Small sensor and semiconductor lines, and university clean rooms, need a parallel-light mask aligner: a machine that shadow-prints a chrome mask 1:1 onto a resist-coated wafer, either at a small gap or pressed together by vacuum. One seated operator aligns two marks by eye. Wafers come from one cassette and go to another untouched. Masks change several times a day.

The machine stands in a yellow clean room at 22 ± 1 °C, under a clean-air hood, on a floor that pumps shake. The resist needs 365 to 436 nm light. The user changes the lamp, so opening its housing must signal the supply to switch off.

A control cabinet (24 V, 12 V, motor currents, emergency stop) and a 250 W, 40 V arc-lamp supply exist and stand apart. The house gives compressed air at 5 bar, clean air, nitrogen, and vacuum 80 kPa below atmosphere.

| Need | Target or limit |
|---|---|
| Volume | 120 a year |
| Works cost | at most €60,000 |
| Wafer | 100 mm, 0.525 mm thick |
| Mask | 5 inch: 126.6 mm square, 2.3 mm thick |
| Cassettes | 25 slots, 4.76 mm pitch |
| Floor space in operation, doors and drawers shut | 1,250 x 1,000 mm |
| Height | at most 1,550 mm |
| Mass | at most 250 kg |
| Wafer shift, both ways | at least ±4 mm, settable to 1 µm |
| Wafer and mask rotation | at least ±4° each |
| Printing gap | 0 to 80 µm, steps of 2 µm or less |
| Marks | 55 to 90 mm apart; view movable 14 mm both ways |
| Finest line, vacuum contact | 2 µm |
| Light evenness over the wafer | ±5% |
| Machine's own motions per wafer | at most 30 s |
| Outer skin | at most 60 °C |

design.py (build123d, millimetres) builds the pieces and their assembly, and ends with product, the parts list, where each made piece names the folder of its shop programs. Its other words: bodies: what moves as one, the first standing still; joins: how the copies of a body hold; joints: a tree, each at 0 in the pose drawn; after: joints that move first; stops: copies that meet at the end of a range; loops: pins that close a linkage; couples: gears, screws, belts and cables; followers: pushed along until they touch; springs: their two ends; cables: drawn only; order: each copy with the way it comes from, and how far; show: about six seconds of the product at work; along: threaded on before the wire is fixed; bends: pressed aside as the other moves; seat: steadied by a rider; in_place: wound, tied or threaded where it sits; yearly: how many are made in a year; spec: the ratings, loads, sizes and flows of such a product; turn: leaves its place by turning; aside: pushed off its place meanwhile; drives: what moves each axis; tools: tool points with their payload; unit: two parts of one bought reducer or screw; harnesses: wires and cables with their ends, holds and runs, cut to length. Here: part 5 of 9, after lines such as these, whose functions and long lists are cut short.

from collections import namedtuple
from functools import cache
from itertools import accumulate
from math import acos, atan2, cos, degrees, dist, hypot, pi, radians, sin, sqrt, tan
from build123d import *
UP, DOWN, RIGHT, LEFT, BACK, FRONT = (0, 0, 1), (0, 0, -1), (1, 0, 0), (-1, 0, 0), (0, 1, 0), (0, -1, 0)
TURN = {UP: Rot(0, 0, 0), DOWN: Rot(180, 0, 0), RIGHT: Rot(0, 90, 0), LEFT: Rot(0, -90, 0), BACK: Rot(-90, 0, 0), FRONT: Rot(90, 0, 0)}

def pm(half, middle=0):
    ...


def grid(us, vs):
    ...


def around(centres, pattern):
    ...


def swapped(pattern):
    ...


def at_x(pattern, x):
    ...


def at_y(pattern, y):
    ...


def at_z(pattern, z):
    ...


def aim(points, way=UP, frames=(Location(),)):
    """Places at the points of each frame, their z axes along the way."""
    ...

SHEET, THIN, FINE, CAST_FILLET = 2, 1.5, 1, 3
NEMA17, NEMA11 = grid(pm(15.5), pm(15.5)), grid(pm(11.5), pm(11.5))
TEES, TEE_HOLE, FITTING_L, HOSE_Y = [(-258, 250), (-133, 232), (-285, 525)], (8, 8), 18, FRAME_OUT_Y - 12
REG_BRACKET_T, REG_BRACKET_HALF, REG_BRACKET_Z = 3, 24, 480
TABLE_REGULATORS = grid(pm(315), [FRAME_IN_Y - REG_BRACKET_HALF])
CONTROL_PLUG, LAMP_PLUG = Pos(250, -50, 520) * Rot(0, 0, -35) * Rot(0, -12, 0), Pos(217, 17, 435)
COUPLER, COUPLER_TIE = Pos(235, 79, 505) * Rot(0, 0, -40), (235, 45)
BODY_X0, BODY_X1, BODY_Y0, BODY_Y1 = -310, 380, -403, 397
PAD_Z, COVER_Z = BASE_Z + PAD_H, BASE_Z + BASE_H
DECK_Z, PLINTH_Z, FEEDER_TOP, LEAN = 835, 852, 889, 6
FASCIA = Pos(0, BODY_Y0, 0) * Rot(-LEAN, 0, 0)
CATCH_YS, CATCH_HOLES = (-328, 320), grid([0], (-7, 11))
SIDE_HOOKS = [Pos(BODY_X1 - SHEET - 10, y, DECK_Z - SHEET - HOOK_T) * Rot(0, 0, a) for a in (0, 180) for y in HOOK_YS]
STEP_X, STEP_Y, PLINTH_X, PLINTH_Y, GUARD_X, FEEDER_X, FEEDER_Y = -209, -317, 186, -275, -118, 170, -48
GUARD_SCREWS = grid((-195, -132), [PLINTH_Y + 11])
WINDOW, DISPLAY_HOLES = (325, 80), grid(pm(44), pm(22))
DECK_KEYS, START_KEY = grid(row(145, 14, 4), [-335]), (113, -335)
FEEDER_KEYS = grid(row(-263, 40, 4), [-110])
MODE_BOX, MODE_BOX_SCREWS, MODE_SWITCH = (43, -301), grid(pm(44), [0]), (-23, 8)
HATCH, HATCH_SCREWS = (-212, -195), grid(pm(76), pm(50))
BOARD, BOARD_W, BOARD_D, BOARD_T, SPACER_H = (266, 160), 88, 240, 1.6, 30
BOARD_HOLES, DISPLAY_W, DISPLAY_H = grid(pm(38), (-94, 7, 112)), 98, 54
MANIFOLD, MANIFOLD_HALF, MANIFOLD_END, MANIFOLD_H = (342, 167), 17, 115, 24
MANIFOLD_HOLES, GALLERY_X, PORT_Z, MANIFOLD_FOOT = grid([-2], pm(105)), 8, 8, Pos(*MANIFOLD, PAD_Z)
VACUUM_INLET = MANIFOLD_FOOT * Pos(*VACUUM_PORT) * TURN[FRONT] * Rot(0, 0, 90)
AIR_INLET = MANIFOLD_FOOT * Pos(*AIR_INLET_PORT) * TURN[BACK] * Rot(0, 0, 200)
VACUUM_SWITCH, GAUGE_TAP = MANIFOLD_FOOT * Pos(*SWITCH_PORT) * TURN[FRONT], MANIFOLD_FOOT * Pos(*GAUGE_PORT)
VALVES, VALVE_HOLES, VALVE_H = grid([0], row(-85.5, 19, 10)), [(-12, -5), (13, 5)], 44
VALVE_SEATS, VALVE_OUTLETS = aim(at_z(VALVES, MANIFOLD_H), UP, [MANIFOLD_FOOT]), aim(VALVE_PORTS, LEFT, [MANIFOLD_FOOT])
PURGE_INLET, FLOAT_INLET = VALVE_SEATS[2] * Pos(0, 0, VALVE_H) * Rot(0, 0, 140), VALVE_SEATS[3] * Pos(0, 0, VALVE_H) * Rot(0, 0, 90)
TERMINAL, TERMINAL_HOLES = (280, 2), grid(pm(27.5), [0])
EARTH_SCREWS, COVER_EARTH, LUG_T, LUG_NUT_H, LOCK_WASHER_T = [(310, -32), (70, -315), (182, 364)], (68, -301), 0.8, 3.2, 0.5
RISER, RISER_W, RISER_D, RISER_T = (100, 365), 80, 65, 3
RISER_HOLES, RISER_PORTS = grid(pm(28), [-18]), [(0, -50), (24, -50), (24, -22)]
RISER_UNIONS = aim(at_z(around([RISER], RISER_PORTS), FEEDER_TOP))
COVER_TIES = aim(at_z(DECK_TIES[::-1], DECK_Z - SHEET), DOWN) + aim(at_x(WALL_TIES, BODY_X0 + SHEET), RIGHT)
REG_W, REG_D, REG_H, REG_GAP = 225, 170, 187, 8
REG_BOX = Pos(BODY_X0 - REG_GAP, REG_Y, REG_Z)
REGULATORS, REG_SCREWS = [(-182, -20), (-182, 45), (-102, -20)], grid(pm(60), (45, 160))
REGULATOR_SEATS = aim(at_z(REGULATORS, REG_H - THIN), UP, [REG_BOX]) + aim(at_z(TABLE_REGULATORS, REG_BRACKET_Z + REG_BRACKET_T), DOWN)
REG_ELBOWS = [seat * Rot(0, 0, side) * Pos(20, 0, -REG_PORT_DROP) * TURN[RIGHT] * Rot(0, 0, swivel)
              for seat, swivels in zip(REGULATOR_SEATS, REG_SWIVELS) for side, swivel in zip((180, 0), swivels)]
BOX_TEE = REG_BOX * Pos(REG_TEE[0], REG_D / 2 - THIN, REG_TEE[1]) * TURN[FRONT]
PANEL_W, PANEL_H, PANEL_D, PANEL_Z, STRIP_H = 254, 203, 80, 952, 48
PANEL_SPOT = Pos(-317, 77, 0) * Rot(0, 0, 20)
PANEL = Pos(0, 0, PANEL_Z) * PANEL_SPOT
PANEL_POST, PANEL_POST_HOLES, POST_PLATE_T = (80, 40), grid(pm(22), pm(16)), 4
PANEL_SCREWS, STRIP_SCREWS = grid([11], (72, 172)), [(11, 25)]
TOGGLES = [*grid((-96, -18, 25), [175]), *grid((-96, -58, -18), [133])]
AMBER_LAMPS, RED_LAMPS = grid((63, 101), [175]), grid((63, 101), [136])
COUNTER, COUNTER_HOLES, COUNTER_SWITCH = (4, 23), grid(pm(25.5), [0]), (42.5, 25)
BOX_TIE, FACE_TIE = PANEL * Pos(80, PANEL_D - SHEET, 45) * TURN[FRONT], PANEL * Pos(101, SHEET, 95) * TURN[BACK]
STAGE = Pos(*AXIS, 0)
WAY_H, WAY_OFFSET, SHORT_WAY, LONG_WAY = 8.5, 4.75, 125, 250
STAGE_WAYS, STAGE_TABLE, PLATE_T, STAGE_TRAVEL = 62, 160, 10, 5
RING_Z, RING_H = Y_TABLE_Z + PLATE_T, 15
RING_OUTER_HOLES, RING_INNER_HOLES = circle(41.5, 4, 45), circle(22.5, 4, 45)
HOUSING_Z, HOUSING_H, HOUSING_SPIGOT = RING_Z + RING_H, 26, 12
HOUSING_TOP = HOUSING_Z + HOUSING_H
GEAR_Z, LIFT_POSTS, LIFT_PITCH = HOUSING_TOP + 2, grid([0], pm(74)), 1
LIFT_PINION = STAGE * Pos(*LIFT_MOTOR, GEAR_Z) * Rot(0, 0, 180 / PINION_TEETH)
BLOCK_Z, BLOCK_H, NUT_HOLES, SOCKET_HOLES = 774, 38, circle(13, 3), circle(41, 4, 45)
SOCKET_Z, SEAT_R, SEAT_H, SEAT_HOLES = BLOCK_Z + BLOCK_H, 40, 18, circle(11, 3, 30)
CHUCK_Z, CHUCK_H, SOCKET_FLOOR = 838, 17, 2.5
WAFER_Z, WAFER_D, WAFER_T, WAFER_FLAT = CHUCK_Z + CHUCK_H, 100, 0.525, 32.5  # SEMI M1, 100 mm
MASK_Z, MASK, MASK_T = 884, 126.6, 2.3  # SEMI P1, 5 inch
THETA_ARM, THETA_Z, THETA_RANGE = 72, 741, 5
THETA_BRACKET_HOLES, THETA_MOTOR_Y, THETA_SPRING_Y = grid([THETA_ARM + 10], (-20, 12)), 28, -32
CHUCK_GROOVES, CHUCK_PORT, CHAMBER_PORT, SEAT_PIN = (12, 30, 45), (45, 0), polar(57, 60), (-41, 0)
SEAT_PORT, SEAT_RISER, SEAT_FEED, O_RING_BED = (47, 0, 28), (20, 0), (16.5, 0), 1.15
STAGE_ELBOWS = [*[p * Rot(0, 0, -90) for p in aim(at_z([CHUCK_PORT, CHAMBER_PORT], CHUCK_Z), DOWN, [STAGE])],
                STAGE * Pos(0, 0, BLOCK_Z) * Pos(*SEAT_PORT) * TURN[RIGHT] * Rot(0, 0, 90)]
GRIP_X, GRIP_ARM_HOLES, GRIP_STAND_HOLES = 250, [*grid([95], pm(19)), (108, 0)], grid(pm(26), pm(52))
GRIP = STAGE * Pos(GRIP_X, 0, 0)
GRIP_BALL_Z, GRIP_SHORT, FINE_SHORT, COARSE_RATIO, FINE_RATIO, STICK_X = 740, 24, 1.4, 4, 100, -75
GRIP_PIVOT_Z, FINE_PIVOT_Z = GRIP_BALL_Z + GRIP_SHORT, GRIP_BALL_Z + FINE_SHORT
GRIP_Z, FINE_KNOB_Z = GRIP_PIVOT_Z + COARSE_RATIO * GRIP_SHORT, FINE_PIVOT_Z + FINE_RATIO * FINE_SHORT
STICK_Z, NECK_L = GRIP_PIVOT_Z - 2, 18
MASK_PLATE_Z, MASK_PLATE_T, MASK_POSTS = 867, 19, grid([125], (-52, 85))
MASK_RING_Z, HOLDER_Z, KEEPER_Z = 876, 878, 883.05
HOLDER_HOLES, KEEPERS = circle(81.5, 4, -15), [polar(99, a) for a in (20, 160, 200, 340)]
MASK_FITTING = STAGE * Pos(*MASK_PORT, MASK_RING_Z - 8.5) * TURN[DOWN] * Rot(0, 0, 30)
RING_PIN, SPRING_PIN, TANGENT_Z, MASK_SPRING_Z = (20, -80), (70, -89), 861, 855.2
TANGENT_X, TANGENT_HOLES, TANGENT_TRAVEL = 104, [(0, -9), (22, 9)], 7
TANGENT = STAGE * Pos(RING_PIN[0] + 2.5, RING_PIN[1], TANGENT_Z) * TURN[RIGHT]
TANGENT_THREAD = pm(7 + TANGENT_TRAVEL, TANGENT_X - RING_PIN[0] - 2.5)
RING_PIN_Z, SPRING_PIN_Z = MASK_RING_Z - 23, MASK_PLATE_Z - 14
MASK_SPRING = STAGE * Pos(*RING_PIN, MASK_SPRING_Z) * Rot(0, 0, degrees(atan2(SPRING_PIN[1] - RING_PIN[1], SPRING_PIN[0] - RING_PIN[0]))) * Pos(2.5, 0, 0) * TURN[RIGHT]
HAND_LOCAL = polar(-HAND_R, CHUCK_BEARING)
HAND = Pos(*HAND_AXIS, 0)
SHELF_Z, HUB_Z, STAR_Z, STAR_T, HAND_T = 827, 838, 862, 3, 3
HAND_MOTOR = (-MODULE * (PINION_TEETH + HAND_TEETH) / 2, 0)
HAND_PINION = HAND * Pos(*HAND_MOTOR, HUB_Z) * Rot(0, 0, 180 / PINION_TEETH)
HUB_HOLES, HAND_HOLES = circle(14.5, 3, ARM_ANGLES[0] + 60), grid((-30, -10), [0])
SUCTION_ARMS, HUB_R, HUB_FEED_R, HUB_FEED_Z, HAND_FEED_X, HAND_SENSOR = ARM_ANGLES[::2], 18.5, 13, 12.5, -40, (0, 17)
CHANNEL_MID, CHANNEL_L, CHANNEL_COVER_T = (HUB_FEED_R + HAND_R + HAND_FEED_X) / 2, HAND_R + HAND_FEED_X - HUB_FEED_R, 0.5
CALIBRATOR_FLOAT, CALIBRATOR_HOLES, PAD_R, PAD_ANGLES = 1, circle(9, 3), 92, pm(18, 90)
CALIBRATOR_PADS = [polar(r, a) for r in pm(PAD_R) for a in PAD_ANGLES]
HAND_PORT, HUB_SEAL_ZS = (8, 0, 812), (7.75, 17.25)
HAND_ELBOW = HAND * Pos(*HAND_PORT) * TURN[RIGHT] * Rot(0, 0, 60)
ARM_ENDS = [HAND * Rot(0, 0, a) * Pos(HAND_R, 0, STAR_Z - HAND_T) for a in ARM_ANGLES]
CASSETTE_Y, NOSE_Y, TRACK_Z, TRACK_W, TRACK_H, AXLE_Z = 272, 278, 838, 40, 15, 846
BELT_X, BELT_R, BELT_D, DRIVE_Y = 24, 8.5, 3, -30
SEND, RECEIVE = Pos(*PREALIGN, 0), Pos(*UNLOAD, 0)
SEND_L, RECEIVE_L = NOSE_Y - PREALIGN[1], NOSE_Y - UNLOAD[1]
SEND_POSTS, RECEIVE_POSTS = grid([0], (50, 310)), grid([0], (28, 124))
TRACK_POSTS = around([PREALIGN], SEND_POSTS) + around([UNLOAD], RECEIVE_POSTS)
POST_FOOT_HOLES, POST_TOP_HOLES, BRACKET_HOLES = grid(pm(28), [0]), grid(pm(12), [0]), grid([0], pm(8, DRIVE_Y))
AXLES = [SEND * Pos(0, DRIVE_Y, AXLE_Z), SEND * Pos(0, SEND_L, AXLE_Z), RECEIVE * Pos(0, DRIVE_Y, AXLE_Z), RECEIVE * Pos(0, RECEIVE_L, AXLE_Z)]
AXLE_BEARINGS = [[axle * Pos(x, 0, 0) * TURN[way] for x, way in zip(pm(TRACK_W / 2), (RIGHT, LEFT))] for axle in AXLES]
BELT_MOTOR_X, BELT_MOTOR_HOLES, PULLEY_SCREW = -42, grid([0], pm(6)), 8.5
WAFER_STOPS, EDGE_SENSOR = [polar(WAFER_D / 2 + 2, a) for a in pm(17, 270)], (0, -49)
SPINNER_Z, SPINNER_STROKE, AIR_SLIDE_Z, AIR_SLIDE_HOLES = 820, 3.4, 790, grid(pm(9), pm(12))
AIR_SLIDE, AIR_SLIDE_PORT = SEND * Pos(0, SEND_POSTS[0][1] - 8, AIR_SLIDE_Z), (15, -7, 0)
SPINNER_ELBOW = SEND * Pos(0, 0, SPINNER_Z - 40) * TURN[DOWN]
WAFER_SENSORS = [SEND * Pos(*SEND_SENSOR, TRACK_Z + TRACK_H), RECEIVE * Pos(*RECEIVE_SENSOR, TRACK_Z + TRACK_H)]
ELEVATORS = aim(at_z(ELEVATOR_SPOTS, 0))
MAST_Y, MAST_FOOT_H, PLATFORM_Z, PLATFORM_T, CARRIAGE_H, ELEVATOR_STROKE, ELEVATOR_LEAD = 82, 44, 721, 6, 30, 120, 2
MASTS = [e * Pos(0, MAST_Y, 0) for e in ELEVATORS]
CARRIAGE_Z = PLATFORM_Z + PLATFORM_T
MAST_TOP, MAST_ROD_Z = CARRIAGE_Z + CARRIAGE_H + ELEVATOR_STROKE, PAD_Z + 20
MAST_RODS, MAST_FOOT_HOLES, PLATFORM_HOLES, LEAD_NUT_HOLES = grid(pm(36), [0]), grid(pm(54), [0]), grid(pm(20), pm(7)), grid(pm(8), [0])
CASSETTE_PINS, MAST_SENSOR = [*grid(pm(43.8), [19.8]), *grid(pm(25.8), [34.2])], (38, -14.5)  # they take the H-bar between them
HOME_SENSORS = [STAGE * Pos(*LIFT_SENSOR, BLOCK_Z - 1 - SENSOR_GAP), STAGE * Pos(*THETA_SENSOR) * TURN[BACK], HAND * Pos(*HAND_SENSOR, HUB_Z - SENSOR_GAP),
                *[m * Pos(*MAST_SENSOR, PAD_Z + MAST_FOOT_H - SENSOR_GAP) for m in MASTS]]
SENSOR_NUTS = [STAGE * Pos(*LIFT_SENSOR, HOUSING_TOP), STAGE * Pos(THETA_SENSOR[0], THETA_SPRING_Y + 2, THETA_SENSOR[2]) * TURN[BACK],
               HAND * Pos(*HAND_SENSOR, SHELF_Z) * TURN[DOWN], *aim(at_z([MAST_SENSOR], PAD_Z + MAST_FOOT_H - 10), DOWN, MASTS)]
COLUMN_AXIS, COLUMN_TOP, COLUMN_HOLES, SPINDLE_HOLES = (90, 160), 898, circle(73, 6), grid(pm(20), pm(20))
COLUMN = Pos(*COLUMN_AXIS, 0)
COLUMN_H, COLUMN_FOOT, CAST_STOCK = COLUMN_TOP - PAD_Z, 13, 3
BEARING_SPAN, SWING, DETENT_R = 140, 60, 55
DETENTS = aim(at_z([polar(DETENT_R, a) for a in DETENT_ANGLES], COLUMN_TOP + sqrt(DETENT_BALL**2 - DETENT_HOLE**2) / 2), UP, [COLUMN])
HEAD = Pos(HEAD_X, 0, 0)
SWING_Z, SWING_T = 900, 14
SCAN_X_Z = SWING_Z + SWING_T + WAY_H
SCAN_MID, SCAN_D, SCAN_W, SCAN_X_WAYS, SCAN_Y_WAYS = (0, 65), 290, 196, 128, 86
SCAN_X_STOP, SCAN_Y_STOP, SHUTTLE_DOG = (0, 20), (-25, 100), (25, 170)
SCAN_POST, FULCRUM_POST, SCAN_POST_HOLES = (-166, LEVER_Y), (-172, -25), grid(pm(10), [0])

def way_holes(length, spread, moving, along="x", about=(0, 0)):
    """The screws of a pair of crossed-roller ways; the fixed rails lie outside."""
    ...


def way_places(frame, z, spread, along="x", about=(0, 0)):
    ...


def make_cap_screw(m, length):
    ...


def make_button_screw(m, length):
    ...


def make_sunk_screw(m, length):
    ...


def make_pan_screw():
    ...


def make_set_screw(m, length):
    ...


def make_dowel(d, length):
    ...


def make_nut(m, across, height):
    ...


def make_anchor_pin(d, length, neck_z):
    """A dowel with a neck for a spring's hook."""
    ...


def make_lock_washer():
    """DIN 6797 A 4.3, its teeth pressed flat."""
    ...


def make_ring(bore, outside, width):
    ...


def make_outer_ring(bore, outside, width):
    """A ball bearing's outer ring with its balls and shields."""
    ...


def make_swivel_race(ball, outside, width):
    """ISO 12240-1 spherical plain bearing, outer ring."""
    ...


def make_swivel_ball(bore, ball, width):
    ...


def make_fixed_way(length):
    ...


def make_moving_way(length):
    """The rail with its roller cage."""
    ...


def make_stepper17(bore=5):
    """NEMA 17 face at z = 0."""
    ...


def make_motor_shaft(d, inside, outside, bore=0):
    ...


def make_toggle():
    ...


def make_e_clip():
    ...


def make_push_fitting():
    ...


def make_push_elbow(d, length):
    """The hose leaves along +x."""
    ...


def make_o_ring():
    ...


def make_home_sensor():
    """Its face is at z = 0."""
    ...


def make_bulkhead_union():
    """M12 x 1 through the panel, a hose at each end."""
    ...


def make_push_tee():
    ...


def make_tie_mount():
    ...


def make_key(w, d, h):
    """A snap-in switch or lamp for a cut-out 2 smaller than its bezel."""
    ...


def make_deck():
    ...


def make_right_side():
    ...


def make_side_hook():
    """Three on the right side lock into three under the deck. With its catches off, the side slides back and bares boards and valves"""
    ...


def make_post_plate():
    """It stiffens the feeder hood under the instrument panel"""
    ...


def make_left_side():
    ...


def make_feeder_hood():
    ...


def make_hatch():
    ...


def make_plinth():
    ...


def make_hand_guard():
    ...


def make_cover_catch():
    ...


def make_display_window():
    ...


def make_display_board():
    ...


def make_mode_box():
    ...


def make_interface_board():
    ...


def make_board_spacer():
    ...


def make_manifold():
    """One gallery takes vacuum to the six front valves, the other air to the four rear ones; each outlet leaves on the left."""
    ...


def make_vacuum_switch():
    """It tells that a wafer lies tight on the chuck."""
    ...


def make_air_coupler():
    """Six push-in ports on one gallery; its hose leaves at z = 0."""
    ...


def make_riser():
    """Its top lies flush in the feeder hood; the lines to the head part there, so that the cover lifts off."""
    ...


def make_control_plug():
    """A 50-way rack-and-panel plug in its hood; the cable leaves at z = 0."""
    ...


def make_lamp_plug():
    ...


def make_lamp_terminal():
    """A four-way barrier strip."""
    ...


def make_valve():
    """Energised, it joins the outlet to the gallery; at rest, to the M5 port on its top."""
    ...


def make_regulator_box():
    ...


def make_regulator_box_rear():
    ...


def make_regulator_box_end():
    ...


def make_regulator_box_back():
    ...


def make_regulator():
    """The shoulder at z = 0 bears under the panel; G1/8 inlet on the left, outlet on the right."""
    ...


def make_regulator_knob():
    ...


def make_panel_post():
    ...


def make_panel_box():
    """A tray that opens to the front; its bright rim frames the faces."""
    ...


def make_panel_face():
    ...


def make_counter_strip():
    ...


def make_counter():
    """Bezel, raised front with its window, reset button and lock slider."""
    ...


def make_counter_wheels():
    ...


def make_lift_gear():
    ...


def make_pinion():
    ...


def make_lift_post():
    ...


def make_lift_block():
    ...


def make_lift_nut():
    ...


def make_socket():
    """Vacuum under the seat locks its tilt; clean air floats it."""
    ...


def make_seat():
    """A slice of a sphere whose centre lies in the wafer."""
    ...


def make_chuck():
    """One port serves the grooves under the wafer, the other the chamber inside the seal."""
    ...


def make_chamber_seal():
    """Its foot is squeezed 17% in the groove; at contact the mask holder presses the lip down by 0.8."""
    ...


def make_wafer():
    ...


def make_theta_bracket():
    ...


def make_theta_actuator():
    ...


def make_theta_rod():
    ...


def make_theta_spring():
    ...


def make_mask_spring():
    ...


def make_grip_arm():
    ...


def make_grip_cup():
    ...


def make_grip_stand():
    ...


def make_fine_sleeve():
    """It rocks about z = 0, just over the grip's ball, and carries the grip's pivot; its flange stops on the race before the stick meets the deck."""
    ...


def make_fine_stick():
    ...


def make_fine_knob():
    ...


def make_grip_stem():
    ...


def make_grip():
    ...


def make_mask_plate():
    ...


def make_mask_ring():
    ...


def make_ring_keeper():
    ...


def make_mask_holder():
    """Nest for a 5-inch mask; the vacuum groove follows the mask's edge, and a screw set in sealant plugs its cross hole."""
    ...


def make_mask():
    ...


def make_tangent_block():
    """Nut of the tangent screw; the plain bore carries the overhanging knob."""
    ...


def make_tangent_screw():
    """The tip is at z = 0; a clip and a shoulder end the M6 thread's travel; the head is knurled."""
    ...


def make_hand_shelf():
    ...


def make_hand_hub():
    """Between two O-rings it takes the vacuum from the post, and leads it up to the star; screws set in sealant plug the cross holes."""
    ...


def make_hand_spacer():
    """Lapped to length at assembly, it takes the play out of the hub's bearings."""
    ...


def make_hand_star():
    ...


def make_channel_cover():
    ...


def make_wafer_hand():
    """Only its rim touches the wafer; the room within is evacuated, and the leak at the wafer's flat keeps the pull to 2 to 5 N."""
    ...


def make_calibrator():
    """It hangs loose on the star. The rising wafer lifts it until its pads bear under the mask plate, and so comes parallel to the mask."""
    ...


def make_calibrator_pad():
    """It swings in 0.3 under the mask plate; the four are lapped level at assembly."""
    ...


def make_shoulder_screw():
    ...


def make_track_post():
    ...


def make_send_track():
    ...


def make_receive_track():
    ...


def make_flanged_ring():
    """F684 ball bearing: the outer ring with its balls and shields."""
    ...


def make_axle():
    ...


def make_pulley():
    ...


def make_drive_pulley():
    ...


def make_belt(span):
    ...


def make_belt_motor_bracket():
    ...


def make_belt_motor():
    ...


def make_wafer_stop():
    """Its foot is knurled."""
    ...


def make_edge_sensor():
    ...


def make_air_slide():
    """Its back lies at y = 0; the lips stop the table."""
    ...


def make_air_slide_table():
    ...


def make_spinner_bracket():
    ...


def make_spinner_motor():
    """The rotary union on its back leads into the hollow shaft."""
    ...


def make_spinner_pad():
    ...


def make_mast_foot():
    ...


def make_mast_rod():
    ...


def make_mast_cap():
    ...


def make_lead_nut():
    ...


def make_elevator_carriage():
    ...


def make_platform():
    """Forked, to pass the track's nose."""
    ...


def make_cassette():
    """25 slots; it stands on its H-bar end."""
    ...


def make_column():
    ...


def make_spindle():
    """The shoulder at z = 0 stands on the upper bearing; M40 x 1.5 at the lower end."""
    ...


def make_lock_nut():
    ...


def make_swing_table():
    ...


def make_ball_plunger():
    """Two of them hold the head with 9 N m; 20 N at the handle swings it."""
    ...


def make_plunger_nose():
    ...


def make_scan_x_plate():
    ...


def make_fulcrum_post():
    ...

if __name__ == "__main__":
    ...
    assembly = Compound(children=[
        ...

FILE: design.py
        *[p * make_lift_post() for p in aim(at_z(LIFT_POSTS, HOUSING_Z + 1), UP, [STAGE])],  # Lift post
        *[p * make_cap_screw(4, 25) for p in aim(at_z(RING_INNER_HOLES, HOUSING_TOP - 9), UP, [STAGE])],  # Cap screw M4x25
        STAGE * Pos(0, 0, GEAR_Z) * make_lift_gear(),  # Lift gear-1
        *[p * make_set_screw(3, 4) for p in aim([(8.5, 0, GEAR_Z + 9.5)], RIGHT, [STAGE])],  # Set screw M3x4
        LIFT_PINION * make_pinion(),  # Pinion-1
        *[p * make_set_screw(3, 4) for p in aim([(6.5, 0, 10)], RIGHT, [LIFT_PINION])],  # Set screw M3x4
        STAGE * Pos(0, 0, BLOCK_Z) * make_lift_block(),  # Lift block-1
        *[p * make_ring(10, 19, 29) for p in aim(at_z(LIFT_POSTS, BLOCK_Z), UP, [STAGE])],  # Lift bush
        STAGE * Pos(0, 0, BLOCK_Z) * make_lift_nut(),  # Lift nut-1
        *[p * make_cap_screw(3, 10) for p in aim(at_z(NUT_HOLES, BLOCK_Z - 4), DOWN, [STAGE])],  # Cap screw M3x10
        STAGE * Pos(*SEAT_RISER, SOCKET_Z - O_RING_BED / 2) * make_o_ring(),  # O-ring-1
        STAGE * Pos(0, 0, SOCKET_Z) * make_socket(),  # Socket-1
        STAGE * Pos(*SEAT_PIN, SOCKET_Z) * make_dowel(6, 28),  # Seat pin-1
        *[p * make_cap_screw(4, 12) for p in aim(at_z(SOCKET_HOLES, SOCKET_Z + 5), UP, [STAGE])],  # Cap screw M4x12
        STAGE * Pos(0, 0, CHUCK_Z) * make_chuck(),  # Chuck-1
        STAGE * Pos(0, 0, CHUCK_Z + 5) * make_chamber_seal(),  # Chamber seal-1
        STAGE * Pos(0, 0, CHUCK_Z) * make_seat(),  # Seat-1
        *[p * make_cap_screw(3, 16) for p in aim(at_z(SEAT_HOLES, CHUCK_Z - SEAT_H + 8), DOWN, [STAGE])],  # Cap screw M3x16
        STAGE * Pos(0, 0, WAFER_Z) * make_wafer(),  # Wafer-1
        STAGE * Pos(THETA_ARM, 0, RING_Z) * make_theta_bracket(),  # Theta bracket-1
        STAGE * Pos(THETA_ARM, THETA_MOTOR_Y, THETA_Z) * TURN[FRONT] * make_theta_actuator(),  # Theta actuator-1
        STAGE * Pos(THETA_ARM, THETA_MOTOR_Y, THETA_Z) * TURN[FRONT] * make_theta_rod(),  # Theta rod-1
        *[p * make_cap_screw(2.5, 10) for p in aim(at_y(around([(THETA_ARM, THETA_Z)], NEMA11), THETA_MOTOR_Y - 6), FRONT, [STAGE])],  # Cap screw M2.5x10
        *[p * make_cap_screw(4, 16) for p in aim(at_z(THETA_BRACKET_HOLES, RING_Z + 8), UP, [STAGE])],  # Cap screw M4x16
        STAGE * Pos(THETA_ARM, THETA_SPRING_Y, THETA_Z) * TURN[BACK] * make_theta_spring(),  # Theta spring-1
        STAGE * Pos(0, 0, RING_Z) * make_grip_arm(),  # Grip arm-1
        *[p * make_cap_screw(6, 16) for p in aim(at_z(GRIP_ARM_HOLES, RING_Z + 8), UP, [STAGE])],  # Cap screw M6x16
        GRIP * Pos(0, 0, RING_Z) * make_grip_cup(),  # Grip cup-1
        GRIP * Pos(0, 0, PAD_Z) * make_grip_stand(),  # Grip stand-1
        *[p * make_cap_screw(5, 20) for p in aim(at_z(GRIP_STAND_HOLES, PAD_Z + 10), UP, [GRIP])],  # Cap screw M5x20
        GRIP * Pos(0, 0, FINE_PIVOT_Z) * make_swivel_race(47, 55, 20),  # Fine race-1
        GRIP * Pos(0, 0, FINE_PIVOT_Z) * make_swivel_ball(35, 47, 25),  # Fine ball-1
        GRIP * Pos(0, 0, FINE_PIVOT_Z) * make_fine_sleeve(),  # Fine sleeve-1
        GRIP * Pos(0, 0, STICK_Z) * make_fine_stick(),  # Fine stick-1
        GRIP * Pos(0, 0, GRIP_PIVOT_Z) * make_swivel_race(13, 16, 5),  # Grip race-1
        GRIP * Pos(0, 0, GRIP_PIVOT_Z) * make_swivel_ball(8, 13, 8),  # Grip ball-1
        GRIP * Pos(0, 0, GRIP_PIVOT_Z) * make_grip_stem(),  # Grip stem-1
        # Feeder
        MASTS[0] * Pos(0, 0, PAD_Z) * make_mast_foot(),  # Mast foot-1
        MASTS[0] * Pos(0, 0, PAD_Z + MAST_FOOT_H - 6) * make_stepper17(8),  # Elevator motor-1
        MASTS[0] * Pos(0, 0, PAD_Z + MAST_FOOT_H - 6) * make_motor_shaft(8, 29, 168),  # Elevator screw-1
        *[p * make_sunk_screw(3, 10) for p in aim(at_z(NEMA17, PAD_Z + MAST_FOOT_H), UP, [MASTS[0]])],  # Sunk screw M3x10
        *[p * make_mast_rod() for p in aim(at_z(MAST_RODS, MAST_ROD_Z), UP, [MASTS[0]])],  # Mast rod
        MASTS[0] * Pos(0, 0, CARRIAGE_Z) * make_elevator_carriage(),  # Elevator carriage-1
        *[p * make_ring(8, 15, 24) for p in aim(at_z(MAST_RODS, CARRIAGE_Z + 3), UP, [MASTS[0]])],  # Elevator bush
        MASTS[0] * Pos(0, 0, CARRIAGE_Z + CARRIAGE_H - 7) * make_lead_nut(),  # Elevator nut-1
        *[p * make_cap_screw(3, 10) for p in aim(at_z(LEAD_NUT_HOLES, CARRIAGE_Z + CARRIAGE_H - 3.5), UP, [MASTS[0]])],  # Cap screw M3x10
        ELEVATORS[0] * Pos(0, 0, PLATFORM_Z) * make_platform(),  # Platform-1
        *[p * make_sunk_screw(4, 12) for p in aim(at_z(PLATFORM_HOLES, PLATFORM_Z), DOWN, [MASTS[0]])],  # Sunk screw M4x12
        MASTS[0] * Pos(0, 0, MAST_TOP) * make_mast_cap(),  # Mast cap-1
        *[p * make_sunk_screw(4, 12) for p in aim(at_z(MAST_RODS, MAST_TOP + 6), UP, [MASTS[0]])],  # Sunk screw M4x12
        MASTS[1] * Pos(0, 0, PAD_Z) * make_mast_foot(),  # Mast foot-2
        MASTS[1] * Pos(0, 0, PAD_Z + MAST_FOOT_H - 6) * make_stepper17(8),  # Elevator motor-2
        MASTS[1] * Pos(0, 0, PAD_Z + MAST_FOOT_H - 6) * make_motor_shaft(8, 29, 168),  # Elevator screw-2
        *[p * make_sunk_screw(3, 10) for p in aim(at_z(NEMA17, PAD_Z + MAST_FOOT_H), UP, [MASTS[1]])],  # Sunk screw M3x10
        *[p * make_mast_rod() for p in aim(at_z(MAST_RODS, MAST_ROD_Z), UP, [MASTS[1]])],  # Mast rod
        MASTS[1] * Pos(0, 0, CARRIAGE_Z) * make_elevator_carriage(),  # Elevator carriage-2
        *[p * make_ring(8, 15, 24) for p in aim(at_z(MAST_RODS, CARRIAGE_Z + 3), UP, [MASTS[1]])],  # Elevator bush
        MASTS[1] * Pos(0, 0, CARRIAGE_Z + CARRIAGE_H - 7) * make_lead_nut(),  # Elevator nut-2
        *[p * make_cap_screw(3, 10) for p in aim(at_z(LEAD_NUT_HOLES, CARRIAGE_Z + CARRIAGE_H - 3.5), UP, [MASTS[1]])],  # Cap screw M3x10
        ELEVATORS[1] * Pos(0, 0, PLATFORM_Z) * make_platform(),  # Platform-2
        *[p * make_sunk_screw(4, 12) for p in aim(at_z(PLATFORM_HOLES, PLATFORM_Z), DOWN, [MASTS[1]])],  # Sunk screw M4x12
        MASTS[1] * Pos(0, 0, MAST_TOP) * make_mast_cap(),  # Mast cap-2
        *[p * make_sunk_screw(4, 12) for p in aim(at_z(MAST_RODS, MAST_TOP + 6), UP, [MASTS[1]])],  # Sunk screw M4x12
        *[p * make_cap_screw(5, 20) for p in aim(at_z(MAST_FOOT_HOLES, PAD_Z + 10), UP, MASTS)],  # Cap screw M5x20
        *[p * make_track_post() for p in aim(at_z(TRACK_POSTS, PAD_Z))],  # Track post
        *[p * make_cap_screw(5, 20) for p in aim(at_z(around(TRACK_POSTS, POST_FOOT_HOLES), PAD_Z + 10))],  # Cap screw M5x20
        AIR_SLIDE * make_air_slide(),  # Spinner slide-1
        AIR_SLIDE * make_air_slide_table(),  # Spinner slide table-1
        *[p * make_cap_screw(3, 20) for p in aim(at_y(around([(0, AIR_SLIDE_Z)], AIR_SLIDE_HOLES), SEND_POSTS[0][1] + 8), BACK, [SEND])],  # Cap screw M3x20
        AIR_SLIDE * Pos(*AIR_SLIDE_PORT) * TURN[RIGHT] * make_push_fitting(),  # Actuator fitting-1
        SEND * Pos(0, 0, SPINNER_Z) * make_spinner_bracket(),  # Spinner bracket-1
        *[p * make_cap_screw(3, 8) for p in aim(at_y(around([(0, AIR_SLIDE_Z)], AIR_SLIDE_HOLES), SEND_POSTS[0][1] - 32), FRONT, [SEND])],  # Cap screw M3x8
        SEND * Pos(0, 0, SPINNER_Z) * make_spinner_motor(),  # Spinner motor-1
        SEND * Pos(0, 0, SPINNER_Z) * make_motor_shaft(5, 32, 20, 2),  # Spinner shaft-1
        *[p * make_cap_screw(2.5, 8) for p in aim(at_z(NEMA11, SPINNER_Z + 4), UP, [SEND])],  # Cap screw M2.5x8
        SEND * Pos(0, 0, SPINNER_Z) * make_spinner_pad(),  # Spinner pad-1
        SEND * Pos(0, 0, TRACK_Z) * make_send_track(),  # Send track-1
        *[p * make_ring(4, 5.6, 4) for p in AXLE_BEARINGS[0]],  # Axle bearing inner ring
        *[p * make_flanged_ring() for p in AXLE_BEARINGS[0]],  # Axle bearing outer ring
        AXLES[0] * TURN[RIGHT] * make_axle(),  # Axle-1
        AXLES[0] * Pos(BELT_X, 0, 0) * TURN[RIGHT] * make_pulley(),  # Pulley-1
        AXLES[0] * Pos(-BELT_X, 0, 0) * TURN[LEFT] * make_drive_pulley(),  # Drive pulley-1
        *[p * make_ring(4, 5.6, 4) for p in AXLE_BEARINGS[1]],  # Axle bearing inner ring
        *[p * make_flanged_ring() for p in AXLE_BEARINGS[1]],  # Axle bearing outer ring
        AXLES[1] * TURN[RIGHT] * make_axle(),  # Axle-2
        AXLES[1] * Pos(BELT_X, 0, 0) * TURN[RIGHT] * make_pulley(),  # Pulley-2
        AXLES[1] * Pos(-BELT_X, 0, 0) * TURN[LEFT] * make_pulley(),  # Pulley-3
        *[p * make_belt(SEND_L - DRIVE_Y) for p in aim(at_z(grid(pm(BELT_X), [0]), 0), UP, [AXLES[0]])],  # Send belt
        SEND * Pos(0, 0, TRACK_Z) * make_belt_motor_bracket(),  # Belt motor bracket-1
        AXLES[0] * Pos(BELT_MOTOR_X, 0, 0) * TURN[RIGHT] * make_belt_motor(),  # Belt motor-1
        AXLES[0] * Pos(BELT_MOTOR_X, 0, 0) * TURN[RIGHT] * make_motor_shaft(4, 11, 13),  # Belt motor shaft-1
        *[p * make_cap_screw(2, 6) for p in aim(at_x(swapped(BELT_MOTOR_HOLES), BELT_MOTOR_X + 3), RIGHT, [AXLES[0]])],  # Cap screw M2x6
        *[p * make_cap_screw(3, 14) for p in aim(at_z(BRACKET_HOLES, TRACK_Z - 8), DOWN, [SEND])],  # Cap screw M3x14
        *[p * make_wafer_stop() for p in aim(at_z(WAFER_STOPS, TRACK_Z + TRACK_H - 10), UP, [SEND])],  # Wafer stop
        SEND * Pos(*EDGE_SENSOR, TRACK_Z + TRACK_H) * make_edge_sensor(),  # Edge sensor-1
        RECEIVE * Pos(0, 0, TRACK_Z) * make_receive_track(),  # Receive track-1
        *[p * make_ring(4, 5.6, 4) for p in AXLE_BEARINGS[2]],  # Axle bearing inner ring
        *[p * make_flanged_ring() for p in AXLE_BEARINGS[2]],  # Axle bearing outer ring
        AXLES[2] * TURN[RIGHT] * make_axle(),  # Axle-3
        AXLES[2] * Pos(BELT_X, 0, 0) * TURN[RIGHT] * make_pulley(),  # Pulley-4
        AXLES[2] * Pos(-BELT_X, 0, 0) * TURN[LEFT] * make_drive_pulley(),  # Drive pulley-2
        *[p * make_ring(4, 5.6, 4) for p in AXLE_BEARINGS[3]],  # Axle bearing inner ring
        *[p * make_flanged_ring() for p in AXLE_BEARINGS[3]],  # Axle bearing outer ring
        AXLES[3] * TURN[RIGHT] * make_axle(),  # Axle-4
        AXLES[3] * Pos(BELT_X, 0, 0) * TURN[RIGHT] * make_pulley(),  # Pulley-5
        AXLES[3] * Pos(-BELT_X, 0, 0) * TURN[LEFT] * make_pulley(),  # Pulley-6
        *[p * make_belt(RECEIVE_L - DRIVE_Y) for p in aim(at_z(grid(pm(BELT_X), [0]), 0), UP, [AXLES[2]])],  # Receive belt
        RECEIVE * Pos(0, 0, TRACK_Z) * make_belt_motor_bracket(),  # Belt motor bracket-2
        AXLES[2] * Pos(BELT_MOTOR_X, 0, 0) * TURN[RIGHT] * make_belt_motor(),  # Belt motor-2
        AXLES[2] * Pos(BELT_MOTOR_X, 0, 0) * TURN[RIGHT] * make_motor_shaft(4, 11, 13),  # Belt motor shaft-2
        *[p * make_cap_screw(2, 6) for p in aim(at_x(swapped(BELT_MOTOR_HOLES), BELT_MOTOR_X + 3), RIGHT, [AXLES[2]])],  # Cap screw M2x6
        *[p * make_cap_screw(3, 14) for p in aim(at_z(BRACKET_HOLES, TRACK_Z - 8), DOWN, [RECEIVE])],  # Cap screw M3x14
        *[p * make_cap_screw(4, 16) for p in aim(at_z(around(TRACK_POSTS, POST_TOP_HOLES), TRACK_Z + TRACK_H - 7))],  # Cap screw M4x16
        HAND * Pos(0, 0, SHELF_Z) * make_hand_shelf(),  # Hand shelf-1
        HAND * Pos(*HAND_MOTOR, SHELF_Z) * make_stepper17(),  # Hand motor-1
        HAND * Pos(*HAND_MOTOR, SHELF_Z) * make_motor_shaft(5, 29, 24),  # Hand motor shaft-1
        *[p * make_sunk_screw(3, 12) for p in aim(at_z(around([HAND_MOTOR], NEMA17), SHELF_Z + 8), UP, [HAND])],  # Sunk screw M3x12
        HAND_PINION * make_pinion(),  # Pinion-2
        *[p * make_set_screw(3, 4) for p in aim([(6.5, 0, 10)], RIGHT, [HAND_PINION])],  # Set screw M3x4
        *[p * make_set_screw(4, 8) for p in aim([(15.985, 0, SHELF_Z + 4)], RIGHT, [HAND])],  # Set screw M4x8
        HAND * Pos(0, 0, HUB_Z) * make_hand_hub(),  # Hand hub-1
        *[HAND * Pos(0, 0, z) * make_ring(12, 14.9, 5) for z in (HUB_Z + 1, STAR_Z - 5)],  # Hand bearing inner ring
        *[HAND * Pos(0, 0, z) * make_outer_ring(15.0, 21, 5) for z in (HUB_Z + 1, STAR_Z - 5)],  # Hand bearing outer ring
        HAND * Pos(0, 0, STAR_Z) * make_hand_star(),  # Hand star-1

        *[p * make_sunk_screw(3, 8) for p in aim(at_z(HUB_HOLES, STAR_Z + STAR_T), UP, [HAND])],  # Sunk screw M3x8
        *[p * make_wafer_hand() for p in ARM_ENDS[::2]],  # Wafer hand
        ARM_ENDS[1] * make_calibrator(),  # Calibrator-1
        *[p * make_sunk_screw(3, 5) for p in aim(at_z(HAND_HOLES, HAND_T + STAR_T), UP, ARM_ENDS[::2])],  # Sunk screw M3x5
        *[p * make_calibrator_pad() for p in aim(at_z(CALIBRATOR_PADS, HAND_T), UP, [ARM_ENDS[1]])],  # Calibrator pad
        *[p * make_shoulder_screw() for p in aim(at_z(CALIBRATOR_HOLES, HAND_T), UP, [ARM_ENDS[1]])],  # Shoulder screw
        HAND * Pos(0, 0, STAR_Z) * make_hand_spacer(),  # Hand spacer-1
        *[HAND * Pos(0, 0, HUB_Z + z) * make_o_ring() for z in HUB_SEAL_ZS],  # O-ring
        *[HAND * Rot(0, 0, a) * Pos(HUB_R, 0, HUB_Z + HUB_FEED_Z) * TURN[RIGHT] * make_set_screw(3, 4) for a in SUCTION_ARMS],  # Set screw M3x4
        *[HAND * Rot(0, 0, a) * Pos(CHANNEL_MID, 0, STAR_Z + STAR_T - CHANNEL_COVER_T) * make_channel_cover() for a in SUCTION_ARMS],  # Channel cover
        *[p * make_set_screw(3, 4) for p in aim([(-BELT_X - PULLEY_SCREW, 0, 6)], UP, AXLES[::2])],  # Set screw M3x4
        *[p * make_dowel(4, 10) for p in aim(at_z(CASSETTE_PINS, PLATFORM_Z), UP, ELEVATORS)],  # Cassette pin
        # Sensors and vacuum fittings of stage and feeder
        *[p * make_home_sensor() for p in HOME_SENSORS],  # Home sensor
        *[p * make_nut(5, 8, 2.5) for p in SENSOR_NUTS],  # Sensor nut
        *[p * make_edge_sensor() for p in WAFER_SENSORS],  # Wafer sensor
        *[p * make_push_elbow(5, 4) for p in [*STAGE_ELBOWS, HAND_ELBOW, SPINNER_ELBOW]],  # Hose elbow
        # Column, valves and board
        COLUMN * Pos(0, 0, PAD_Z) * make_column(),  # Column-1
        *[COLUMN * Pos(0, 0, COLUMN_TOP - z) * make_ring(40, 49, 15) for z in (BEARING_SPAN, 15)],  # Column bearing inner ring
        *[COLUMN * Pos(0, 0, COLUMN_TOP - z) * make_outer_ring(49.1, 68, 15) for z in (BEARING_SPAN, 15)],  # Column bearing outer ring
        COLUMN * Pos(0, 0, COLUMN_TOP) * make_spindle(),  # Spindle-1
        COLUMN * Pos(0, 0, COLUMN_TOP - BEARING_SPAN) * make_lock_nut(),  # Spindle nut-1
        *[p * make_cap_screw(8, 25) for p in aim(at_z(COLUMN_HOLES, PAD_Z + COLUMN_FOOT), UP, [COLUMN])],  # Cap screw M8x25
        MANIFOLD_FOOT * make_manifold(),  # Manifold-1
        VACUUM_INLET * make_push_elbow(5, 4),  # Vacuum fitting-1
        *[p * make_push_fitting() for p in [*VALVE_OUTLETS, GAUGE_TAP]],  # Valve fitting
        VACUUM_SWITCH * make_vacuum_switch(),  # Vacuum switch-1
        *[p * make_push_elbow(5, 4) for p in (AIR_INLET, FLOAT_INLET, PURGE_INLET)],  # Supply elbow
        *[p * make_cap_screw(5, 25) for p in aim(at_z(around([MANIFOLD], MANIFOLD_HOLES), PAD_Z + MANIFOLD_H - 7))],  # Cap screw M5x25
        Pos(*RISER, PAD_Z) * make_riser(),  # Riser-1
        *[p * make_cap_screw(5, 12) for p in aim(at_z(around([RISER], RISER_HOLES), PAD_Z + RISER_T))],  # Cap screw M5x12
        *[p * make_bulkhead_union() for p in RISER_UNIONS],  # Riser union
        *[p * make_nut(12, 17, 4) for p in aim([(0, 0, -RISER_T)], DOWN, RISER_UNIONS)],  # Inlet nut
        Pos(*TERMINAL, PAD_Z) * make_lamp_terminal(),  # Lamp terminal-1
        *[p * make_cap_screw(3, 16) for p in aim(at_z(around([TERMINAL], TERMINAL_HOLES), PAD_Z + 10))],  # Cap screw M3x16
        CONTROL_PLUG * make_control_plug(),  # Control plug-1
        LAMP_PLUG * make_lamp_plug(),  # Lamp plug-1
        COUPLER * make_air_coupler(),  # Air coupler-1
        *[p * make_valve() for p in VALVE_SEATS],  # Valve
        *[p * make_cap_screw(3, 20) for p in aim(at_z(VALVE_HOLES, 14), UP, VALVE_SEATS)],  # Cap screw M3x20
        *[p * make_board_spacer() for p in aim(at_z(around([BOARD], BOARD_HOLES), PAD_Z))],  # Board spacer
        Pos(*BOARD, PAD_Z + SPACER_H) * make_interface_board(),  # Interface board-1
        *[p * make_pan_screw() for p in aim(at_z(around([BOARD], BOARD_HOLES), PAD_Z + SPACER_H + BOARD_T))],  # Pan screw M3x6
        # Cover, regulator box and instrument panel
        Pos(0, 0, COVER_Z) * make_deck(),  # Deck-1
        Pos(BODY_X0, 0, COVER_Z) * make_left_side(),  # Left side-1
        Pos(BODY_X1 - SHEET, 0, COVER_Z) * make_right_side(),  # Right side-1
        Pos(0, 0, DECK_Z) * make_plinth(),  # Plinth-1
        Pos(0, 0, DECK_Z) * make_feeder_hood(),  # Feeder hood-1
        Pos(0, 0, FEEDER_TOP - SHEET - POST_PLATE_T) * make_post_plate(),  # Post plate-1
        *[p * make_side_hook() for p in SIDE_HOOKS],  # Side hook
        Pos(STEP_X, PLINTH_Y, PLINTH_Z) * make_hand_guard(),  # Hand guard-1
        *[p * make_tie_mount() for p in [*COVER_TIES, BOX_TIE, FACE_TIE]],  # Tie mount
        *[p * make_lock_washer() for p in aim(at_z([COVER_EARTH], DECK_Z - SHEET - LUG_T), DOWN)],  # Lock washer
        *[p * make_cap_screw(4, 10) for p in aim(at_z([COVER_EARTH], DECK_Z - SHEET - LUG_T - LOCK_WASHER_T), DOWN)],  # Earth screw
        *[p * make_button_screw(3, 5) for p in aim(at_z(GUARD_SCREWS, PLINTH_Z - SHEET), DOWN)],  # Button screw M3x5
        *[p * make_ring(3, 4.2, 12) for p in aim(at_y(around([WINDOW], DISPLAY_HOLES), 0), BACK, [Pos(0, 0, COVER_Z) * FASCIA])],  # Display standoff
        Pos(0, 0, COVER_Z) * FASCIA * Pos(WINDOW[0], 0, WINDOW[1]) * make_display_window(),  # Display window-1
        Pos(0, 0, COVER_Z) * FASCIA * Pos(WINDOW[0], 13.6, WINDOW[1]) * TURN[FRONT] * make_display_board(),  # Display board-1
        *[p * make_pan_screw() for p in aim(at_y(around([WINDOW], DISPLAY_HOLES), 13.6), BACK, [Pos(0, 0, COVER_Z) * FASCIA])],  # Pan screw M3x6
        Pos(*START_KEY, DECK_Z) * make_key(13, 18, 7),  # Start key-1
        *[p * make_key(13, 18, 4) for p in aim(at_z(DECK_KEYS, DECK_Z))],  # Deck key
        *[p * make_key(32, 20, 9) for p in aim(at_z(FEEDER_KEYS, FEEDER_TOP))],  # Feeder key
        Pos(*MODE_BOX, DECK_Z) * make_mode_box(),  # Mode box-1
        Pos(*MODE_BOX, DECK_Z) * Pos(MODE_SWITCH[0], -19, MODE_SWITCH[1]) * TURN[FRONT] * make_toggle(),  # Mode switch-1
        Pos(*MODE_BOX, DECK_Z) * Pos(MODE_SWITCH[0], -19, MODE_SWITCH[1]) * TURN[FRONT] * make_nut(6, 8, 1.6),  # Switch nut-1
        *[p * make_button_screw(3, 8) for p in aim(at_z(around([MODE_BOX], MODE_BOX_SCREWS), DECK_Z - SHEET), DOWN)],  # Button screw M3x8
        PANEL_SPOT * Pos(*PANEL_POST, FEEDER_TOP) * make_panel_post(),  # Panel post-1
        *[p * make_cap_screw(5, 16) for p in aim(at_z(around([PANEL_POST], PANEL_POST_HOLES), FEEDER_TOP - SHEET - POST_PLATE_T), DOWN, [PANEL_SPOT])],  # Cap screw M5x16
        *[p * make_ring(4.3, 10, REG_GAP) for p in aim(at_x(REG_SCREWS, 0), RIGHT, [REG_BOX])],  # Box spacer
        REG_BOX * make_regulator_box(),  # Regulator box-1
        REG_BOX * Pos(0, REG_D / 2, 0) * make_regulator_box_rear(),  # Regulator box rear-1
        REG_BOX * Pos(SHEET - REG_W, 0, 0) * make_regulator_box_end(),  # Regulator box end-1
        REG_BOX * make_regulator_box_back(),  # Regulator box back-1
        *[p * make_regulator() for p in REGULATOR_SEATS],  # Regulator
        *[p * make_regulator_knob() for p in REGULATOR_SEATS],  # Regulator knob
        *[p * make_push_elbow(9.7, 6) for p in REG_ELBOWS],  # Regulator elbow
        *[p * make_nut(30, 36, 5) for p in aim(at_z(REGULATORS, REG_H), UP, [REG_BOX]) + aim(at_z(TABLE_REGULATORS, REG_BRACKET_Z), DOWN)],  # Regulator nut
        BOX_TEE * make_push_tee(),  # Tee-4
        *[p * make_cap_screw(3, 16) for p in aim(at_z([TEE_HOLE], 12), UP, [BOX_TEE])],  # Cap screw M3x16
        BOX_TEE * Pos(*TEE_HOLE, -THIN) * TURN[DOWN] * make_nut(3, 5.5, 2.4),  # Tee nut-4
        *[p * make_button_screw(4, 16) for p in aim(at_x(REG_SCREWS, REG_GAP + SHEET), RIGHT, [REG_BOX])],  # Button screw M4x16
        *[p * make_cover_catch() for p in aim(at_z(grid((BODY_X0 - SHEET, BODY_X1), CATCH_YS), COVER_Z))],  # Cover catch
        *[p * make_button_screw(4, 8) for p in aim(at_x(around(grid(CATCH_YS, [COVER_Z]), CATCH_HOLES), BODY_X0 - SHEET), LEFT)],  # Button screw M4x8
        *[p * make_button_screw(4, 8) for p in aim(at_x(around(grid(CATCH_YS, [COVER_Z]), CATCH_HOLES), BODY_X1 + SHEET), RIGHT)],  # Button screw M4x8
        Pos(*HATCH, FEEDER_TOP) * make_hatch(),  # Hatch-1
        *[p * make_button_screw(3, 5) for p in aim(at_z(around([HATCH], HATCH_SCREWS), FEEDER_TOP + FINE))],  # Button screw M3x5
        GRIP * Pos(0, 0, GRIP_Z) * make_grip(),  # Grip-1
        GRIP * Pos(STICK_X, 0, FINE_KNOB_Z) * make_fine_knob(),  # Fine knob-1
        PANEL * make_panel_box(),  # Panel box-1
        *[p * make_button_screw(5, 10) for p in aim(at_z(around([PANEL_POST], PANEL_POST_HOLES), SHEET), UP, [PANEL])],  # Button screw M5x10
        PANEL * make_counter_strip(),  # Counter strip-1
        *[p * make_toggle() for p in aim(at_y([COUNTER_SWITCH], 0), FRONT, [PANEL])],  # Panel switch
        *[p * Rot(0, 0, 30) * make_nut(6, 8, 1.6) for p in aim(at_y([COUNTER_SWITCH], 0), FRONT, [PANEL])],  # Switch nut
        PANEL * make_panel_face(),  # Panel face-1
        *[p * make_toggle() for p in aim(at_y(TOGGLES, 0), FRONT, [PANEL])],  # Panel switch
        *[p * make_nut(6, 8, 1.6) for p in aim(at_y(TOGGLES, 0), FRONT, [PANEL])],  # Switch nut
        *[p * make_pan_screw() for p in aim(at_x(PANEL_SCREWS + STRIP_SCREWS, -PANEL_W / 2), LEFT, [PANEL])],  # Pan screw M3x6
        *[p * make_pan_screw() for p in aim(at_x(PANEL_SCREWS + STRIP_SCREWS, PANEL_W / 2), RIGHT, [PANEL])],  # Pan screw M3x6
        *[p * make_key(18, 18, 6) for p in aim(at_y(AMBER_LAMPS, 0), FRONT, [PANEL])],  # Amber lamp
        *[p * make_key(18, 18, 6) for p in aim(at_y(RED_LAMPS, 0), FRONT, [PANEL])],  # Red lamp
        PANEL * Pos(COUNTER[0], 0, COUNTER[1]) * TURN[FRONT] * make_counter(),  # Counter-1
        PANEL * Pos(COUNTER[0], 0, COUNTER[1]) * TURN[FRONT] * make_counter_wheels(),  # Counter wheels-1
        *[p * make_pan_screw() for p in aim(at_y(around([COUNTER], COUNTER_HOLES), -2), FRONT, [PANEL])],  # Pan screw M3x6
        ELEVATORS[0] * Pos(0, 0, CARRIAGE_Z) * make_cassette(),  # Cassette-1
        ELEVATORS[1] * Pos(0, 0, CARRIAGE_Z) * make_cassette(),  # Cassette-2
        # Mask plate
        STAGE * Pos(0, 0, MASK_PLATE_Z) * make_mask_plate(),  # Mask plate-1
        STAGE * Pos(0, 0, MASK_RING_Z) * make_mask_ring(),  # Mask ring-1
        *[p * make_ring_keeper() for p in aim(at_z(KEEPERS, KEEPER_Z), UP, [STAGE])],  # Ring keeper
        *[p * make_sunk_screw(3, 10) for p in aim(at_z(KEEPERS, KEEPER_Z + 2.8), UP, [STAGE])],  # Sunk screw M3x10
        STAGE * Pos(*RING_PIN, RING_PIN_Z) * make_anchor_pin(5, 20, MASK_SPRING_Z - RING_PIN_Z),  # Ring pin-1
        STAGE * Pos(*SPRING_PIN, SPRING_PIN_Z) * make_anchor_pin(3, 20, MASK_SPRING_Z - SPRING_PIN_Z),  # Spring pin-1
        STAGE * Pos(TANGENT_X, RING_PIN[1], MASK_PLATE_Z) * make_tangent_block(),  # Tangent block-1
        *[p * make_cap_screw(3, 16) for p in aim(at_z(around([(TANGENT_X, RING_PIN[1])], TANGENT_HOLES), MASK_PLATE_Z - 9.5), DOWN, [STAGE])],  # Cap screw M3x16
        TANGENT * make_tangent_screw(),  # Tangent screw-1
        TANGENT * Pos(0, 0, TANGENT_THREAD[0] - 0.6) * Rot(0, 0, 180) * make_e_clip(),  # Tangent clip-1
        MASK_SPRING * make_mask_spring(),  # Mask spring-1
        *[p * make_cap_screw(6, 25) for p in aim(at_z([*MASK_POSTS, HAND_LOCAL], MASK_PLATE_Z + MASK_PLATE_T - 7), UP, [STAGE])],  # Cap screw M6x25
        STAGE * Pos(0, 0, HOLDER_Z) * make_mask_holder(),  # Mask holder-1
        *[p * make_set_screw(3, 4) for p in aim([(85.9, 0, HOLDER_Z + 3)], RIGHT, [STAGE])],  # Set screw M3x4
        MASK_FITTING * make_push_fitting(),  # Mask fitting-1
        *[p * make_sunk_screw(3, 12) for p in aim(at_z(HOLDER_HOLES, MASK_Z + 1.5), UP, [STAGE])],  # Sunk screw M3x12
        STAGE * Pos(0, 0, MASK_Z) * make_mask(),  # Mask-1
        # Scan stage and shuttle
        HEAD * Pos(0, 0, SWING_Z) * make_swing_table(),  # Swing table-1
        HEAD * Pos(*FULCRUM_POST, SWING_Z + SWING_T) * make_fulcrum_post(),  # Fulcrum post-1
        *[p * make_cap_screw(5, 16) for p in aim(at_z(around([FULCRUM_POST], SCAN_POST_HOLES), SWING_Z + 6), DOWN, [HEAD])],  # Cap screw M5x16
        COLUMN * Pos(0, -DETENT_R, COLUMN_TOP - 5) * make_dowel(8, 20),  # Swing stop pin-1
        HEAD * Pos(*SCAN_X_STOP, SWING_Z + 3) * make_dowel(6, 28),  # Scan X stop pin-1
        *[p * make_sunk_screw(6, 14) for p in aim(at_z(SPINDLE_HOLES, SWING_Z + SWING_T), UP, [COLUMN])],  # Sunk screw M6x14
        *[p * make_ball_plunger() for p in DETENTS],  # Swing detent
        *[p * make_plunger_nose() for p in DETENTS],  # Detent nose
        *[p * make_fixed_way(SHORT_WAY) for p in way_places(HEAD, SWING_Z + SWING_T, SCAN_X_WAYS, "x", SCAN_MID)],  # Scan X fixed way
        *[p * make_moving_way(SHORT_WAY) for p in way_places(HEAD, SWING_Z + SWING_T, SCAN_X_WAYS, "x", SCAN_MID)],  # Scan X moving way
        *[p * make_cap_screw(3, 10) for p in aim(at_z(way_holes(SHORT_WAY, SCAN_X_WAYS, False, "x", SCAN_MID), SWING_Z + SWING_T + 4.8), UP, [HEAD])],  # Cap screw M3x10
        HEAD * Pos(0, 0, SCAN_X_Z) * make_scan_x_plate(),  # Scan X plate-1
        *[p * make_cap_screw(4, 12) for p in aim(at_z(way_holes(SHORT_WAY, SCAN_X_WAYS, True, "x", SCAN_MID), SWING_Z + SWING_T + WAY_H + PLATE_T - 4.5), UP, [HEAD])],  # Cap screw M4x12
        HEAD * Pos(*SCAN_Y_STOP, SCAN_X_Z) * make_dowel(6, 28),  # Scan Y stop pin-1
        *[p * make_fixed_way(LONG_WAY) for p in way_places(HEAD, SCAN_X_Z + PLATE_T, SCAN_Y_WAYS, "y", SCAN_MID)],  # Scan Y fixed way
        *[p * make_moving_way(LONG_WAY) for p in way_places(HEAD, SCAN_X_Z + PLATE_T, SCAN_Y_WAYS, "y", SCAN_MID)],  # Scan Y moving way
        *[p * make_cap_screw(3, 10) for p in aim(at_z(way_holes(LONG_WAY, SCAN_Y_WAYS, False, "y", SCAN_MID), SCAN_X_Z + PLATE_T + 4.8), UP, [HEAD])],  # Cap screw M3x10
